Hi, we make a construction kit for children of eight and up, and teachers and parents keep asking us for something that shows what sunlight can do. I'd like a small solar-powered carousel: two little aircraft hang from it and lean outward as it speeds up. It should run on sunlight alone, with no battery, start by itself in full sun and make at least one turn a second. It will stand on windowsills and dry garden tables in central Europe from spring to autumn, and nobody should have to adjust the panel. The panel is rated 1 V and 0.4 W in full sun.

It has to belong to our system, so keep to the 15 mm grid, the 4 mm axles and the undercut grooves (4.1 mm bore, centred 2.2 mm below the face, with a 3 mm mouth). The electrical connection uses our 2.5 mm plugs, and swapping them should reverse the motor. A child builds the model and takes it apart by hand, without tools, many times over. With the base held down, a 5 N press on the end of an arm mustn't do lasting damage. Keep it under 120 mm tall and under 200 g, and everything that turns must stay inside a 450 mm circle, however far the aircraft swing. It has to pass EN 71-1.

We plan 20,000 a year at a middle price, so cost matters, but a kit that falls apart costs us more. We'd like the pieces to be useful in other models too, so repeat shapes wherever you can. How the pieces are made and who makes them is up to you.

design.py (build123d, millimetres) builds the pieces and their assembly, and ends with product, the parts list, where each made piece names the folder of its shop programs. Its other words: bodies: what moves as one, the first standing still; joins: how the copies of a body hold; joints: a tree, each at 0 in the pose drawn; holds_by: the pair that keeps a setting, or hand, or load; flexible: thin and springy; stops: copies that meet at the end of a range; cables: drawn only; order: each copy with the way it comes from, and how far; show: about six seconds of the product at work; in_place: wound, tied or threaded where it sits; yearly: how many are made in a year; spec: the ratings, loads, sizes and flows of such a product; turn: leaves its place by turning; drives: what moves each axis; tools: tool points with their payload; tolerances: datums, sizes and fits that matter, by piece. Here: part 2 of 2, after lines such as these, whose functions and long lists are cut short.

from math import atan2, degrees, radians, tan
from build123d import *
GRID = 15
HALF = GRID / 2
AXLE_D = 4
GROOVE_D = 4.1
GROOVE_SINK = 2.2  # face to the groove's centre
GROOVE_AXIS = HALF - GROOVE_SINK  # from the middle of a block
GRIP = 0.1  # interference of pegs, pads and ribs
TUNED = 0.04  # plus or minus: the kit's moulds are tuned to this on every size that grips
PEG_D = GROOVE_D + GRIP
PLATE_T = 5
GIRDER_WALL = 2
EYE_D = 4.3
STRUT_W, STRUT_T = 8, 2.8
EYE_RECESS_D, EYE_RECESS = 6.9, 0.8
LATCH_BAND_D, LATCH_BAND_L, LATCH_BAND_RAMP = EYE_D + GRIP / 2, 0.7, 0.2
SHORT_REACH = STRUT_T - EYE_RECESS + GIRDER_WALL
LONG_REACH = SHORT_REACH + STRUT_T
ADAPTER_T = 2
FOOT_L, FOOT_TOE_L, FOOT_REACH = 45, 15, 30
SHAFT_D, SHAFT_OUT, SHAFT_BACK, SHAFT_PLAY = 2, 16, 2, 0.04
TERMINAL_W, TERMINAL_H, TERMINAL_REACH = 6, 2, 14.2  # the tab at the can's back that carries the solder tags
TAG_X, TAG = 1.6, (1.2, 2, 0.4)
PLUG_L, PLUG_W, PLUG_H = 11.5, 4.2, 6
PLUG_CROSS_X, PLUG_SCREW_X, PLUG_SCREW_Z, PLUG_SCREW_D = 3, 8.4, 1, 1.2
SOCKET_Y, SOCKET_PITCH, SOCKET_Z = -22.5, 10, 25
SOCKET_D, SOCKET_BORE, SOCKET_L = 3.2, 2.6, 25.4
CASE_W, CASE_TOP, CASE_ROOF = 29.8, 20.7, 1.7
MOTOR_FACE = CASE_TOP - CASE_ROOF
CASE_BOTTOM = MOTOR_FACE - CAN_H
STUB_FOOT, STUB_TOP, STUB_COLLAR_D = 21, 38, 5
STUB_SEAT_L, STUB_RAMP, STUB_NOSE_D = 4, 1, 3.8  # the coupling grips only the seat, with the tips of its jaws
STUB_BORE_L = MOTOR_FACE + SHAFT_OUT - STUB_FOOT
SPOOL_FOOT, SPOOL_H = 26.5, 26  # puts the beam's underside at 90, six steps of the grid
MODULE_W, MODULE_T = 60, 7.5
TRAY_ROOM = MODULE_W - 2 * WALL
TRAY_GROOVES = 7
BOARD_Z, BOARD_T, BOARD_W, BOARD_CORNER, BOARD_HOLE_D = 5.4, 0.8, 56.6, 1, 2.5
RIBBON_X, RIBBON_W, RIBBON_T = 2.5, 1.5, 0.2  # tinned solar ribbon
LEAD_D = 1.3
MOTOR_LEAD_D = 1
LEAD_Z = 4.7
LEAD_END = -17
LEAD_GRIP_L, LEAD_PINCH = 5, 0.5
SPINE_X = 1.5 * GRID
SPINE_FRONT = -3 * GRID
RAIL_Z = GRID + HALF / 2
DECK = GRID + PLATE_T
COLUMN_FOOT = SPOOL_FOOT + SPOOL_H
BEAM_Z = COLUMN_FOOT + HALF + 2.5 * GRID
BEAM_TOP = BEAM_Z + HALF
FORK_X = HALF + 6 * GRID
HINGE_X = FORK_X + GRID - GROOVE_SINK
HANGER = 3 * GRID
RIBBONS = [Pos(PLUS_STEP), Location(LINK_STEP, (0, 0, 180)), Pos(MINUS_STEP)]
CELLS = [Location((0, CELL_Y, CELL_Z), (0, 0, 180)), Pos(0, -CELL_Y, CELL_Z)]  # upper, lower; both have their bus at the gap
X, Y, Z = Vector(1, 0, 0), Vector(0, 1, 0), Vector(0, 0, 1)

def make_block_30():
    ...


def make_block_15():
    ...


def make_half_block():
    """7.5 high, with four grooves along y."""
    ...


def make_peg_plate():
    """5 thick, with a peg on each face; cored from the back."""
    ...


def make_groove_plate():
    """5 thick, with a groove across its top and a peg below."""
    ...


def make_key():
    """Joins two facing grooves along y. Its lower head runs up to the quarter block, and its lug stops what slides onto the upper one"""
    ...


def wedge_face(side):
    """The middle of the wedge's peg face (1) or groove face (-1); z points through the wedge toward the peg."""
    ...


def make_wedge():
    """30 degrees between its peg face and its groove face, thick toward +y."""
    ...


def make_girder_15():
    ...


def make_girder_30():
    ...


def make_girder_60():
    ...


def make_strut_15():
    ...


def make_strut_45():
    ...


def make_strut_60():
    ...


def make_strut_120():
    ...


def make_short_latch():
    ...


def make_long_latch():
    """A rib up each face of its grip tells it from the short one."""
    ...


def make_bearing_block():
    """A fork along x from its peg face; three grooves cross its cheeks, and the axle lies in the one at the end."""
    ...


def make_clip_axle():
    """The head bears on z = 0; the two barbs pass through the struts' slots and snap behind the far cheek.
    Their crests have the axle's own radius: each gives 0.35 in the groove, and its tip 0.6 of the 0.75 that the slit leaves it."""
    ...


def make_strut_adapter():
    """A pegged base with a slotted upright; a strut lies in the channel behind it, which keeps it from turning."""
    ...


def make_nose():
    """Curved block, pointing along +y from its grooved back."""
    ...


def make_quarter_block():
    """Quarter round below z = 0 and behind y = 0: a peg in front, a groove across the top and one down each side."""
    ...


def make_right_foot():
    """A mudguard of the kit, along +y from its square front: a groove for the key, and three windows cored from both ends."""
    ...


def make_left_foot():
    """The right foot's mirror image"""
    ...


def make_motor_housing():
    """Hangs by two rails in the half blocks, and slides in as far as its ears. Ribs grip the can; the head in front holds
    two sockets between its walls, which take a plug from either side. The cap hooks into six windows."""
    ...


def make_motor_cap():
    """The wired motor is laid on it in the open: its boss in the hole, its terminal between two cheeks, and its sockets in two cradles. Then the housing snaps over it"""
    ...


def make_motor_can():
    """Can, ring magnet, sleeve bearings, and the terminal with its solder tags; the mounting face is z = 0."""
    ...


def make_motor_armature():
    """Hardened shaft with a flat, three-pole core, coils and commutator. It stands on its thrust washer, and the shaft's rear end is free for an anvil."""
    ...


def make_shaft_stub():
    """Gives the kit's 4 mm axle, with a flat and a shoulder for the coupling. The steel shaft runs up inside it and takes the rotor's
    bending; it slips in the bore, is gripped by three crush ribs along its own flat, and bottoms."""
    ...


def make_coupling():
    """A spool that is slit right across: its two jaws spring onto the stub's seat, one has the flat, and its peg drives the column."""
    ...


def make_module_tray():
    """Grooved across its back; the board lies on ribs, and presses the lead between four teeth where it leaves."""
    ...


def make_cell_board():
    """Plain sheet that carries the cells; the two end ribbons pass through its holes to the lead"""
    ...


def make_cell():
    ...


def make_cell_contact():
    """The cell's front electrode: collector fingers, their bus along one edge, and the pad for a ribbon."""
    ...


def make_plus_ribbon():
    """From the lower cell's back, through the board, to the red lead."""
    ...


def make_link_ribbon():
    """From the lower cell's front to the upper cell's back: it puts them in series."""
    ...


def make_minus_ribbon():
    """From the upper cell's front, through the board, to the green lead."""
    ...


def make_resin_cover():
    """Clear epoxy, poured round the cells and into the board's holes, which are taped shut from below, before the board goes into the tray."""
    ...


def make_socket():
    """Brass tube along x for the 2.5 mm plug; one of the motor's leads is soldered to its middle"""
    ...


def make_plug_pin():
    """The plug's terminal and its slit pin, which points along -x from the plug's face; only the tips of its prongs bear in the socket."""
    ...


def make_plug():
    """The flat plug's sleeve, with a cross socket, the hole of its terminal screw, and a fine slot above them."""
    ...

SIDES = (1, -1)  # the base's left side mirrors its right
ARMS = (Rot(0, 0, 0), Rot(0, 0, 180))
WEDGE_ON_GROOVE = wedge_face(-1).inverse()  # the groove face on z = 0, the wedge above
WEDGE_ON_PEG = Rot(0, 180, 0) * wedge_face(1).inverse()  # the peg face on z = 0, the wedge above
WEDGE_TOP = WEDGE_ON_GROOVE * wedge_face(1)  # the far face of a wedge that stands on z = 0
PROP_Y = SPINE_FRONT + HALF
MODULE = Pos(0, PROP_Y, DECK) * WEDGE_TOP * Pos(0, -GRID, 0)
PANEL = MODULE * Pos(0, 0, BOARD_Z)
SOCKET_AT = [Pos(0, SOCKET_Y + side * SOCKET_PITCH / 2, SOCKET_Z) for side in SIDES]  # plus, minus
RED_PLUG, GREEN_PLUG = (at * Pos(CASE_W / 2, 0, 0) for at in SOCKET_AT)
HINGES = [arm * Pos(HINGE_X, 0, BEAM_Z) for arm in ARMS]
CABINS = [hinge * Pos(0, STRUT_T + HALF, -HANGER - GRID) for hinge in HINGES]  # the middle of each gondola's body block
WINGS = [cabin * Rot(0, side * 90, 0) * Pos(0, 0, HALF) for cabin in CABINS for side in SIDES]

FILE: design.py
TAILS = [cabin * Pos(0, -HALF - GRID, HALF) for cabin in CABINS]
UPRIGHT = Rot(90, 0, 90)  # a strut that hangs, flat face toward y

if __name__ == "__main__":
    block_30, block_15, half_block = make_block_30(), make_block_15(), make_half_block()
    groove_plate, peg_plate, key = make_groove_plate(), make_peg_plate(), make_key()
    wedge, quarter_block, nose, adapter = make_wedge(), make_quarter_block(), make_nose(), make_strut_adapter()
    girder_15, girder_30, girder_60, bearing_block = make_girder_15(), make_girder_30(), make_girder_60(), make_bearing_block()
    strut_15, strut_45, short_latch, long_latch, clip_axle = make_strut_15(), make_strut_45(), make_short_latch(), make_long_latch(), make_clip_axle()
    cell, cell_contact, socket, plug, plug_pin = make_cell(), make_cell_contact(), make_socket(), make_plug(), make_plug_pin()
    assembly = Compound(children=[
        *[Location((side * SPINE_X, SPINE_FRONT + k * 2 * GRID, HALF), (-90, 0, 0)) * block_30 for side in SIDES for k in range(2)],  # Spine block
        *[Location((side * SPINE_X, GRID, 0), (180, 0, 0)) * quarter_block for side in SIDES] + [at * quarter_block for at in TAILS],  # Quarter block
        *[Location((side * 2 * GRID, 0, HALF), (0, side * 90, 0)) * key for side in SIDES] + [Pos(side * SPINE_X, 0, GRID) * key for side in SIDES],  # Key
        Pos(2 * GRID, -2 * GRID, 0) * make_right_foot(),  # Right foot-1
        Pos(-2 * GRID, -2 * GRID, 0) * make_left_foot(),  # Left foot-1
        *[Pos(side * SPINE_X, y, RAIL_Z) * half_block for side in SIDES for y in (-HALF, HALF)],  # Half block
        *[Pos(side * SPINE_X, PROP_Y + GRID, GRID) * groove_plate for side in SIDES],  # Groove plate
        *[Pos(side * SPINE_X, PROP_Y, GRID + PLATE_T / 2) * peg_plate for side in SIDES],  # Peg plate
        *[Pos(side * SPINE_X, PROP_Y, DECK) * WEDGE_ON_GROOVE * wedge for side in SIDES],  # Wedge
        Pos(0, 0, 0) * make_motor_housing(),  # Motor housing-1
        Pos(0, 0, CASE_BOTTOM) * make_motor_cap(),  # Motor cap-1
        Pos(0, 0, MOTOR_FACE) * make_motor_can(),  # Motor can-1
        Pos(0, 0, MOTOR_FACE) * make_motor_armature(),  # Motor armature-1
        Pos(0, 0, STUB_FOOT) * make_shaft_stub(),  # Shaft stub-1
        MODULE * make_module_tray(),  # Module tray-1
        PANEL * make_cell_board(),  # Cell board-1
        *[PANEL * at * cell for at in CELLS],  # Solar cell
        *[PANEL * at * cell_contact for at in CELLS],  # Cell contact
        PANEL * RIBBONS[0] * make_plus_ribbon(),  # Plus ribbon-1
        PANEL * RIBBONS[1] * make_link_ribbon(),  # Link ribbon-1
        PANEL * RIBBONS[2] * make_minus_ribbon(),  # Minus ribbon-1
        PANEL * make_resin_cover(),  # Resin cover-1
        *[at * socket for at in SOCKET_AT],  # Socket
        RED_PLUG * plug,  # Red plug-1
        RED_PLUG * plug_pin,  # Red plug pin-1
        GREEN_PLUG * plug,  # Green plug-1
        GREEN_PLUG * plug_pin,  # Green plug pin-1
        Pos(0, 0, SPOOL_FOOT) * make_coupling(),  # Coupling-1
        Pos(0, 0, COLUMN_FOOT + HALF / 2) * half_block,  # Half block-5
        Pos(0, 0, COLUMN_FOOT + HALF) * block_30,  # Column block-1
        Pos(0, 0, BEAM_Z - HALF) * block_15,  # Short block-1
        *[arm * Pos(HALF, 0, BEAM_Z) * girder_30 for arm in ARMS],  # Inner girder
        *[arm * Pos(HALF + 2 * GRID, 0, BEAM_Z) * girder_60 for arm in ARMS],  # Outer girder
        *[arm * Pos(FORK_X, 0, BEAM_Z) * bearing_block for arm in ARMS],  # Bearing block
        Pos(0, 0, BEAM_TOP + STRUT_T / 2) * make_strut_120(),  # Long brace-1
        Pos(0, 0, BEAM_TOP + 1.5 * STRUT_T) * make_strut_60(),  # Short brace-1
        *[arm * Location((2 * GRID, 0, BEAM_Z + HALF - GIRDER_WALL + LONG_REACH), (0, 0, 90)) * long_latch for arm in ARMS],  # Long latch
        *[arm * Location((4 * GRID, 0, BEAM_Z + HALF - GIRDER_WALL + SHORT_REACH), (0, 0, 90)) * short_latch for arm in ARMS],  # Short latch
        *[at * Location((0, HALF, 0), (-90, 0, 90)) * clip_axle for at in HINGES],  # Clip axle
        *[at * Pos(0, STRUT_T / 2, -HANGER / 2) * UPRIGHT * strut_45 for at in HINGES],  # Hanger
        *[at * Pos(0, -STRUT_T / 2, -HALF) * UPRIGHT * strut_15 for at in HINGES],  # Hanger spacer
        *[at * Location((0, EYE_RECESS - STRUT_T, -GRID), (90, 0, 0)) * short_latch for at in HINGES],  # Short latch
        *[at * Location((0, EYE_RECESS, -HANGER), (90, 0, 0)) * short_latch for at in HINGES],  # Short latch
        *[at * Pos(0, 0, HALF) * adapter for at in CABINS],  # Strut adapter
        *[at * Location((0, HALF, 0), (90, 0, 0)) * block_15 for at in CABINS],  # Short block
        *[at * Pos(0, HALF, -HALF) * nose for at in CABINS],  # Nose
        *[at * Location((0, -HALF, 0), (0, 0, -90)) * girder_15 for at in CABINS],  # Tail girder
        *[at * WEDGE_ON_PEG * wedge for at in WINGS],  # Wedge
        *[at * WEDGE_TOP * Rot(0, 0, -side * 90) * adapter for at, side in zip(WINGS, 2 * SIDES)],  # Strut adapter
        *[at * Location((0, -HALF, 0), (0, 0, 180)) * WEDGE_ON_PEG * wedge for at in TAILS],  # Wedge
    ])

RED, BLACK, GREY, GREEN = "#e8321c plastic", "#262626 plastic", "#7d8286 plastic", "#2fc22f plastic"


def made(folder, material, finish):
    return {"folder": folder, "material": material, "finish": finish}


MOTOR = "solar motor 2 V 0.1 W, 24.4 x 12.3, hardened through shaft 2 x 16 with flat, starts at 0.3 V"
CELL = "crystalline solar cell 0.5 V 400 mA, 50 x 24.5"

UP, DOWN, RIGHT, LEFT, BACK, FRONT = [0, 0, 1], [0, 0, -1], [1, 0, 0], [-1, 0, 0], [0, 1, 0], [0, -1, 0]
SWING_IN, SWING_OUT = -35, 215  # the hanger meets the back of the fork, from below and from above; in flight it leans out 50 at most
NORMAL = list(Plane(MODULE).z_dir)


def tuned(diameter, *centres, band=(-TUNED, TUNED)):
    """Limits of a size that grips, each at a point on its axis."""
    return [{"at": list(centre), "d": diameter, "size": list(band)} for centre in centres]


def tuned_pegs(*centres):
    return tuned(PEG_D, *centres)


def tuned_grooves(*centres):
    return tuned(GROOVE_D, *centres)


def block_fits(length):
    sides = [out * GROOVE_AXIS + Z * length / 2 for out in (X, Y, -X, -Y)]
    return tuned_pegs(-Z * GROOVE_SINK) + tuned_grooves(*sides, Z * (length - GROOVE_SINK))


def girder_fits(length):
    eyes = [X * (HALF + k * GRID) + out * (HALF - GIRDER_WALL / 2) for k in range(length // GRID) for out in (Y, Z)]
    return tuned_pegs(-X * GROOVE_SINK) + tuned_grooves(X * (length - GROOVE_SINK)) + tuned(EYE_D, *eyes)


def strut_fits(length):
    return tuned(EYE_D, *[X * (k * GRID - length / 2) for k in range(length // GRID + 1)])


def latch_fits(reach):
    """The bands have half a peg's grip, so all of their tolerance lies above their size."""
    return tuned(LATCH_BAND_D, -Z * (STRUT_T / 2 - EYE_RECESS), Z * (STRUT_T / 2 - EYE_RECESS - reach), band=(0, 2 * TUNED))


FITS = {
    "Spine block": block_fits(2 * GRID),
    "Column block": block_fits(2 * GRID),
    "Short block": block_fits(GRID),
    "Half block": tuned_grooves(*[side * at for side in SIDES for at in (X * GROOVE_AXIS, Z * (HALF / 2 - GROOVE_SINK))]),
    "Peg plate": tuned_pegs(*[Z * side * (PLATE_T / 2 + GROOVE_SINK) for side in SIDES]),
    "Groove plate": tuned_pegs(-Z * GROOVE_SINK) + tuned_grooves(Z * (PLATE_T - GROOVE_SINK)),
    "Key": tuned_pegs(*[Z * side * GROOVE_SINK for side in SIDES]),
    "Wedge": tuned_pegs((wedge_face(1) * Pos(Z * GROOVE_SINK)).position) + tuned_grooves((wedge_face(-1) * Pos(Z * GROOVE_SINK)).position),
    "Quarter block": tuned_pegs((0, GROOVE_SINK, -HALF)) + tuned_grooves((0, -HALF, -GROOVE_SINK), *[(side * GROOVE_AXIS, -HALF, -HALF) for side in SIDES]),
    "Right foot": tuned_grooves((GROOVE_SINK, FOOT_L / 2, HALF)),
    "Left foot": tuned_grooves((-GROOVE_SINK, FOOT_L / 2, HALF)),
    "Motor housing": tuned_pegs(*[(side * (GRID + GROOVE_SINK), y, RAIL_Z) for side in SIDES for y in (-HALF, HALF)]),
    "Shaft stub": tuned(SHAFT_D + SHAFT_PLAY, Z * STUB_BORE_L / 2) + tuned(AXLE_D, Z * (SPOOL_FOOT - STUB_FOOT + STUB_SEAT_L / 2)),
    "Coupling": tuned_pegs(Z * (SPOOL_H + GROOVE_SINK)) + tuned(AXLE_D - GRIP, Z * STUB_SEAT_L / 2),
    "Module tray": tuned_grooves(*[(0, (k - (TRAY_GROOVES - 1) / 2) * HALF, GROOVE_SINK) for k in range(TRAY_GROOVES)]),
    "Inner girder": girder_fits(2 * GRID),
    "Outer girder": girder_fits(4 * GRID),
    "Tail girder": girder_fits(GRID),
    "Bearing block": tuned_pegs(-X * GROOVE_SINK),
    "Long brace": strut_fits(8 * GRID),
    "Short brace": strut_fits(4 * GRID),
    "Hanger": strut_fits(HANGER),
    "Hanger spacer": strut_fits(GRID),
    "Long latch": latch_fits(LONG_REACH),
    "Short latch": latch_fits(SHORT_REACH),
    "Strut adapter": tuned_pegs(-Z * GROOVE_SINK) + tuned(EYE_D, (0, ADAPTER_T / 2 - HALF, HALF)),
    "Nose": tuned_grooves((0, GROOVE_SINK, HALF), *[(side * GROOVE_AXIS, HALF, HALF) for side in SIDES]),
}


def put(copies, way, travel=20):
    return {"put": copies if isinstance(copies, list) else [copies], "from": way, "travel": travel}


def lock(copy, at, way):
    """A latch goes in along its axis and is given a quarter turn."""
    return {**put(copy, way, 12), "turn": {"at": list(at), "axis": way, "angle": 90}}


def spine(n):
    """Joins and steps of the base's right (1) or left (2) side."""
    front, rear, foot = f"Spine block-{2 * n - 1}", f"Spine block-{2 * n}", ("Right foot-1", "Left foot-1")[n - 1]
    side_key, top_key, halves = f"Key-{n}", f"Key-{n + 2}", (f"Half block-{2 * n - 1}", f"Half block-{2 * n}")
    held = [(front, rear), (rear, f"Quarter block-{n}"), (side_key, rear), (side_key, foot), (top_key, rear),
            *[(half, other) for half in halves for other in (top_key, "Motor housing-1")],
            (front, f"Groove plate-{n}"), (front, f"Peg plate-{n}"), (f"Peg plate-{n}", f"Wedge-{n}"), (f"Wedge-{n}", "Module tray-1")]
    # All slides in from the front up to a stop: the keys to the quarter block, and the foot and the half blocks to the keys' lugs.
    steps = [{"put": [front]}, put(rear, UP), put(f"Quarter block-{n}", UP), put(side_key, FRONT, 65), put(foot, FRONT, 65),
             put(top_key, FRONT, 65), put(halves[1], FRONT, 65), put(halves[0], FRONT, 50)]
    return {"joins": [[*pair, "press"] for pair in held], "steps": steps}


def arm(n):
    """Joins and steps of the beam's right (1) or left (2) arm."""
    side = SIDES[n - 1]
    inner, outer, fork = f"Inner girder-{n}", f"Outer girder-{n}", f"Bearing block-{n}"
    joins = [["Short block-1", inner, "press"], [inner, outer, "press"], [outer, fork, "press"], [f"Clip axle-{n}", fork, "snap"],
             [f"Short latch-{n}", outer, "press"], [f"Short latch-{n}", "Long brace-1", "press"], [f"Long latch-{n}", inner, "press"], [f"Long latch-{n}", "Short brace-1", "press"]]
    return {"joins": joins, "steps": [put(inner, UP), put(outer, [0, -side, 0]), put(fork, [0, -side, 0])]}


def gondola(n):
    """Copies, joins and steps of the right (1) or left (2) gondola."""
    side = SIDES[n - 1]
    ahead, behind, inward = [0, side, 0], [0, -side, 0], [-side, 0, 0]
    cabin, nose, girder, tail, fin = f"Short block-{n + 1}", f"Nose-{n}", f"Tail girder-{n}", f"Quarter block-{n + 2}", f"Wedge-{n + 6}"
    roots, wings = ([f"{name}-{2 * n + k}" for k in (1, 2)] for name in ("Wedge", "Strut adapter"))
    lug, hanger, spacer, upper, lower = f"Strut adapter-{n}", f"Hanger-{n}", f"Hanger spacer-{n}", f"Short latch-{n + 2}", f"Short latch-{n + 4}"
    held = [(cabin, lug), (cabin, nose), (cabin, girder), (girder, tail), (tail, fin), *[(cabin, root) for root in roots], *zip(roots, wings)]
    return {
        "copies": [cabin, nose, girder, tail, fin, *roots, *wings, lug, hanger, spacer, upper, lower],
        "joins": [[*pair, "press"] for pair in held] + [[lower, lug, "press"], [lower, hanger, "press"], [upper, hanger, "press"], [upper, spacer, "press"]],
        "steps": [{"put": [cabin]}, put(lug, ahead), put(roots, ahead), put(nose, inward, 25), put(girder, DOWN), put(wings, UP), put(hanger, behind, 10),
                  lock(lower, (side * HINGE_X, 0, BEAM_Z - HANGER), behind), put(spacer, behind, 10), lock(upper, (side * HINGE_X, 0, BEAM_Z - GRID), behind),
                  put(tail, inward), put(fin, inward)],
    }


def wire(finish, diameter, *stations):
    return {"d": diameter, "finish": finish, "through": [["base", *map(list, station)] for station in stations]}


def through(points):
    """Stations along a free run of wire; each heads from the one before it to the one after."""
    points = [Vector(p) for p in points]
    return [(here, (after - before).normalized()) for before, here, after in zip(points, points[1:], points[2:])]


def module_lead(finish, side, loop):
    down_slope, plug_y = -Plane(MODULE).y_dir, SOCKET_Y - side * SOCKET_PITCH / 2
    lap = (RIBBON_X, LEAD_END, BOARD_Z - RIBBON_T - LEAD_D / 2)
    run = (lap, ((LEAD_D - LEAD_PINCH / 2) / 2, LEAD_GRIP_L - TRAY_ROOM / 2, LEAD_Z), (LEAD_D / 2, -MODULE_W / 2, LEAD_Z))
    inside = [(MODULE * Pos(side * x, y, z)).position for x, y, z in run]
    plug = [(CASE_W / 2 + x, plug_y, SOCKET_Z) for x in (PLUG_L, PLUG_SCREW_X)]
    return wire(finish, LEAD_D, *[(at, down_slope) for at in inside], *through([inside[-1], *loop, plug[0]]), *[(at, LEFT) for at in plug])


def motor_lead(finish, side, loop):
    """Inside the housing, from the motor's plus (-1) or minus (1) tag to a lap joint under its socket"""
    tag = [(side * TAG_X, -TERMINAL_REACH - y, CASE_BOTTOM + TERMINAL_H / 2 + (TAG[2] + MOTOR_LEAD_D) / 2) for y in (TAG[1] / 4, TAG[1])]
    lap = [(-side * x, SOCKET_Y - side * SOCKET_PITCH / 2, SOCKET_Z - (SOCKET_D + MOTOR_LEAD_D) / 2) for x in (0, TAG[1])]
    return wire(finish, MOTOR_LEAD_D, *[(at, FRONT) for at in tag], *through([tag[-1], *loop, lap[0]]), *[(at, [-side, 0, 0]) for at in lap])


RED_LOOP = [(2, -90, 4.5), (12, -96, 3), (25, -94, 2.5), (36.5, -86, 3), (45, -70, 5), (49, -54.5, 7.5), (49, -40, 12), (43.5, -29, 17.5), (35.5, -20.5, 22.5)]
GREEN_LOOP = [(3, -89, 4.7), (12, -94.7, 3.3), (24.5, -92.8, 3), (35.8, -85.2, 3.8), (44.3, -69.6, 6), (48.2, -54.8, 8.6), (48, -44, 12.5), (43.5, -35, 18), (35.5, -29, 23)]
RED_MOTOR_LOOP = [(-3.5, -21, 12.5), (-5, -19.5, 18.7)]
GREEN_MOTOR_LOOP = [(3.5, -23.5, 11.5), (5, -26, 18)]
SPINES, BEAM, GONDOLAS = ([part(n) for n in (1, 2)] for part in (spine, arm, gondola))
COLUMN = ["Coupling-1", "Half block-5", "Column block-1", "Short block-1"]
PLUGS = [[f"{colour} plug-1", f"{colour} plug pin-1"] for colour in ("Red", "Green")]

product = {
    "name": "Solar carousel",
    "yearly": 20000,
    "pieces": {
        "Spine block": made("block_30", "PA6", BLACK),
        "Column block": made("block_30", "PA6", RED),
        "Short block": made("block_15", "PA6", RED),
        "Half block": made("half_block", "PA6", RED),
        "Peg plate": made("peg_plate", "PA6", RED),
        "Groove plate": made("groove_plate", "PA6", RED),
        "Key": made("key", "acetal (POM)", RED),
        "Wedge": made("wedge", "PA6", RED),
        "Quarter block": made("quarter_block", "PA6", BLACK),
        "Right foot": made("right_foot", "ABS", GREY),
        "Left foot": made("left_foot", "ABS", GREY),
        "Motor housing": made("motor_housing", "ABS", RED),
        "Motor cap": made("motor_cap", "ABS", RED),
        "Motor can": {"bought": MOTOR, "material": "steel", "finish": "zinc steel", "grams": 16},
        "Motor armature": {"bought": MOTOR, "material": "steel", "finish": "copper", "grams": 6},
        "Shaft stub": made("shaft_stub", "acetal (POM)", BLACK),
        "Module tray": made("module_tray", "ABS", BLACK),
        "Cell board": made("cell_board", "phenolic laminate", "#141414 plastic"),
        "Solar cell": {"bought": CELL, "material": "silicon", "finish": "#14171d paint", "grams": 0.9},
        "Cell contact": {"bought": CELL, "material": "copper", "finish": "tin", "grams": 0.1},
        # The ribbons are soft copper, 0.2 thick, and bend between two fingers.
        "Plus ribbon": {**made("plus_ribbon", "copper", "tin"), "flexible": True},
        "Link ribbon": {**made("link_ribbon", "copper", "tin"), "flexible": True},
        "Minus ribbon": {**made("minus_ribbon", "copper", "tin"), "flexible": True},
        "Resin cover": {"bought": "clear epoxy casting resin", "material": "epoxy resin", "finish": "#101216 clear", "grams": 4},
        "Socket": made("socket", "brass C260", "brass"),
        "Red plug": {"bought": "flat plug 2.5 mm 2 A, red", "material": "PA6", "finish": RED, "grams": 0.2},
        "Red plug pin": {"bought": "flat plug 2.5 mm 2 A, red", "material": "brass", "finish": "brass", "grams": 1},
        "Green plug": {"bought": "flat plug 2.5 mm 2 A, green", "material": "PA6", "finish": GREEN, "grams": 0.2},
        "Green plug pin": {"bought": "flat plug 2.5 mm 2 A, green", "material": "brass", "finish": "brass", "grams": 1},
        "Coupling": made("coupling", "acetal (POM)", RED),
        "Inner girder": made("girder_30", "PA6", RED),
        "Outer girder": made("girder_60", "PA6", BLACK),
        "Tail girder": made("girder_15", "PA6", RED),
        "Bearing block": made("bearing_block", "PA6", RED),
        "Long brace": made("strut_120", "PA6", GREY),
        "Short brace": made("strut_60", "PA6", GREY),
        "Hanger": made("strut_45", "PA6", BLACK),
        "Hanger spacer": made("strut_15", "PA6", BLACK),
        "Long latch": made("long_latch", "acetal (POM)", RED),
        "Short latch": made("short_latch", "acetal (POM)", RED),
        "Clip axle": made("clip_axle", "acetal (POM)", RED),
        "Strut adapter": made("strut_adapter", "PA6", RED),
        "Nose": made("nose", "ABS", RED),
    },
    # Friction alone holds the kit together, so each size that grips has limits of its own. Polyamide is gauged after conditioning.
    "tolerances": {name: {"features": features} for name, features in FITS.items()},
    "bodies": {
        "base": ["Spine block-1"],
        "rotor": ["Motor armature-1", "Shaft stub-1", *COLUMN, "Long brace-1", "Short brace-1",
                  *[f"{name}-{n}" for name in ("Inner girder", "Outer girder", "Bearing block", "Clip axle", "Long latch", "Short latch") for n in (1, 2)]],
        "right gondola": GONDOLAS[0]["copies"],
        "left gondola": GONDOLAS[1]["copies"],
    },
    "joins": [
        # Pegs, keys and rails slide into undercut grooves and stay by friction; latches are quarter-turn bayonets, with a tight band in each end eye.
        *[join for part in (*SPINES, *BEAM, *GONDOLAS) for join in part["joins"]],
        *[[*pair, "press"] for pair in zip(COLUMN, COLUMN[1:])],
        ["Motor can-1", "Motor housing-1", "press"], ["Motor cap-1", "Motor housing-1", "snap"], ["Shaft stub-1", "Motor armature-1", "press"],
        ["Coupling-1", "Shaft stub-1", "press"],  # it springs onto the stub, is driven by the flat and lifts off with 12 N
        ["Cell board-1", "Module tray-1", "glue"],  # two-part epoxy on the ribs
        *[["Resin cover-1", copy, "glue"] for copy in ("Cell board-1", "Solar cell-1", "Solar cell-2")],  # cast on, and it bonds as it cures
        # A cell's silvered back is its plus, and its front contact its minus; the solder is lead-free.
        ["Plus ribbon-1", "Solar cell-2", "solder"], ["Link ribbon-1", "Cell contact-2", "solder"],
        ["Link ribbon-1", "Solar cell-1", "solder"], ["Minus ribbon-1", "Cell contact-1", "solder"],
        # The slit pins spring in their sockets and pull out with 4 N
        *[[pin, f"Socket-{n}", "press"] for n, (sleeve, pin) in enumerate(PLUGS, 1)],
    ],
    "joints": [
        {"name": "turn", "type": "hinge", "on": "base", "moves": "rotor", "at": [0, 0, MOTOR_FACE], "axis": UP},
        *[{"name": f"{name} swing", "type": "hinge", "on": "rotor", "moves": f"{name} gondola", "at": [side * HINGE_X, 0, BEAM_Z], "axis": [0, -side, 0],
           "range": [SWING_IN, SWING_OUT], "holds_by": "load"} for name, side in zip(("right", "left"), SIDES)],
    ],
    "stops": [{"joint": f"{name} swing", "at": end, "between": [f"Hanger-{n}", f"Bearing block-{n}"]} for n, name in ((1, "right"), (2, "left")) for end in (SWING_IN, SWING_OUT)],

    # Direct drive. The motor is rated 0.27 mN m, and stalls at 0.5 mN m on the module's 1 V, of which the rotor's weight on the thrust washer takes 0.09.
    # The air's drag holds the rotor at about 80 rpm in full sun, and at 40 rpm on 35 mA.
    "drives": [{"joint": "turn", "by": ["Motor can-1", "Motor armature-1"], "rated": 0.00027, "peak": 0.0005, "speed": 490, "brake": False}],
    "tools": [{"on": f"Short block-{n + 2}", "at": list(at.position), "payload_kg": 0} for n, at in enumerate(CABINS)],
    # One rail: two cells, put in series by the link ribbon, give 1 V, 400 mA at most. Plus runs by its ribbon, the red lead, its plug, the socket and the inner lead to the motor
    # (12 ohm, 83 mA at stall), and the green ones lead back to the minus ribbon. There is no driver, switch, brake or sensor: shade or a pulled plug stops it.
    "cables": [
        module_lead(RED, -1, RED_LOOP),
        module_lead(GREEN, 1, GREEN_LOOP),
        motor_lead(RED, -1, RED_MOTOR_LOOP),
        motor_lead(GREEN, 1, GREEN_MOTOR_LOOP),
    ],
    "order": [
        # The stub is pressed onto the bare motor, with the shaft's rear end on an anvil, and the leads are soldered to tags and sockets before these are laid on the cap.
        {"group": "bare motor", "steps": [{"put": ["Motor can-1", "Motor armature-1"]}, put("Shaft stub-1", UP)]},
        {"group": "motor", "steps": [{"put": ["Motor cap-1"]}, put("@bare motor", UP), put(["Socket-1", "Socket-2"], UP, 10), put("Motor housing-1", UP, 35)]},
        # Ribbons and cells are laid in turn, with the tails of the soft end ribbons threaded through the board, and are soldered together under a heat lamp.
        {"group": "panel", "steps": [{"put": ["Cell board-1"]}, {"put": ["Plus ribbon-1"], "in_place": "threaded"}, put(["Solar cell-2", "Cell contact-2"], NORMAL, 10),
                                     put("Link ribbon-1", NORMAL, 10), put(["Solar cell-1", "Cell contact-1"], NORMAL, 10),
                                     {"put": ["Minus ribbon-1"], "in_place": "threaded"}, {"put": ["Resin cover-1"], "in_place": "poured"}]},
        # The lead is threaded through the tray's window and soldered to the ribbons' tails under the panel; its plugs go on last.
        {"group": "module", "steps": [{"put": ["Module tray-1"]}, put("@panel", NORMAL, 10)]},
        *SPINES[0]["steps"],
        put("@motor", FRONT, 65),
        {"group": "left side", "steps": SPINES[1]["steps"]},
        put("@left side", BACK, 80),
        put(["Groove plate-1", "Groove plate-2"], FRONT, 35),
        put(["Peg plate-1", "Peg plate-2"], FRONT),
        put("Wedge-1", RIGHT), put("Wedge-2", LEFT),
        put("@module", RIGHT, 65),
        *[put(plug, RIGHT) for plug in PLUGS],
        *[{"group": f"gondola {n}", "steps": GONDOLAS[n - 1]["steps"]} for n in (1, 2)],
        # The gondolas are hung while the rotor is in the hand, and it goes on last.
        {"group": "rotor", "steps": [{"put": [COLUMN[0]]}, *[put(copy, FRONT) for copy in COLUMN[1:]], *BEAM[0]["steps"], *BEAM[1]["steps"],
                                     put("Long brace-1", UP, 10), *[lock(f"Short latch-{n}", (side * 4 * GRID, 0, BEAM_TOP), UP) for n, side in zip((1, 2), SIDES)],
                                     put("Short brace-1", UP, 10), *[lock(f"Long latch-{n}", (side * 2 * GRID, 0, BEAM_TOP), UP) for n, side in zip((1, 2), SIDES)],
                                     *[step for n, side in zip((1, 2), SIDES) for step in (put(f"@gondola {n}", [side, 0, 0]), put(f"Clip axle-{n}", [0, side, 0], 25))]]},
        put("@rotor", UP),
    ],
    "show": [
        {"move": {"turn": 180, "right swing": 6, "left swing": 6}, "seconds": 1.3, "steady": True},
        {"move": {"turn": 540, "right swing": 28, "left swing": 28}, "seconds": 1.2, "steady": True},
        {"move": {"turn": 1170, "right swing": 48, "left swing": 48}, "seconds": 1.3, "steady": True},
        {"move": {"turn": 1620, "right swing": 15, "left swing": 15}, "seconds": 1.3, "steady": True},
        {"move": {"turn": 1800, "right swing": 0, "left swing": 0}, "seconds": 1.3, "steady": True},
    ],
    "spec": {"grams": 177, "volts": 1, "watts": 0.4},
}
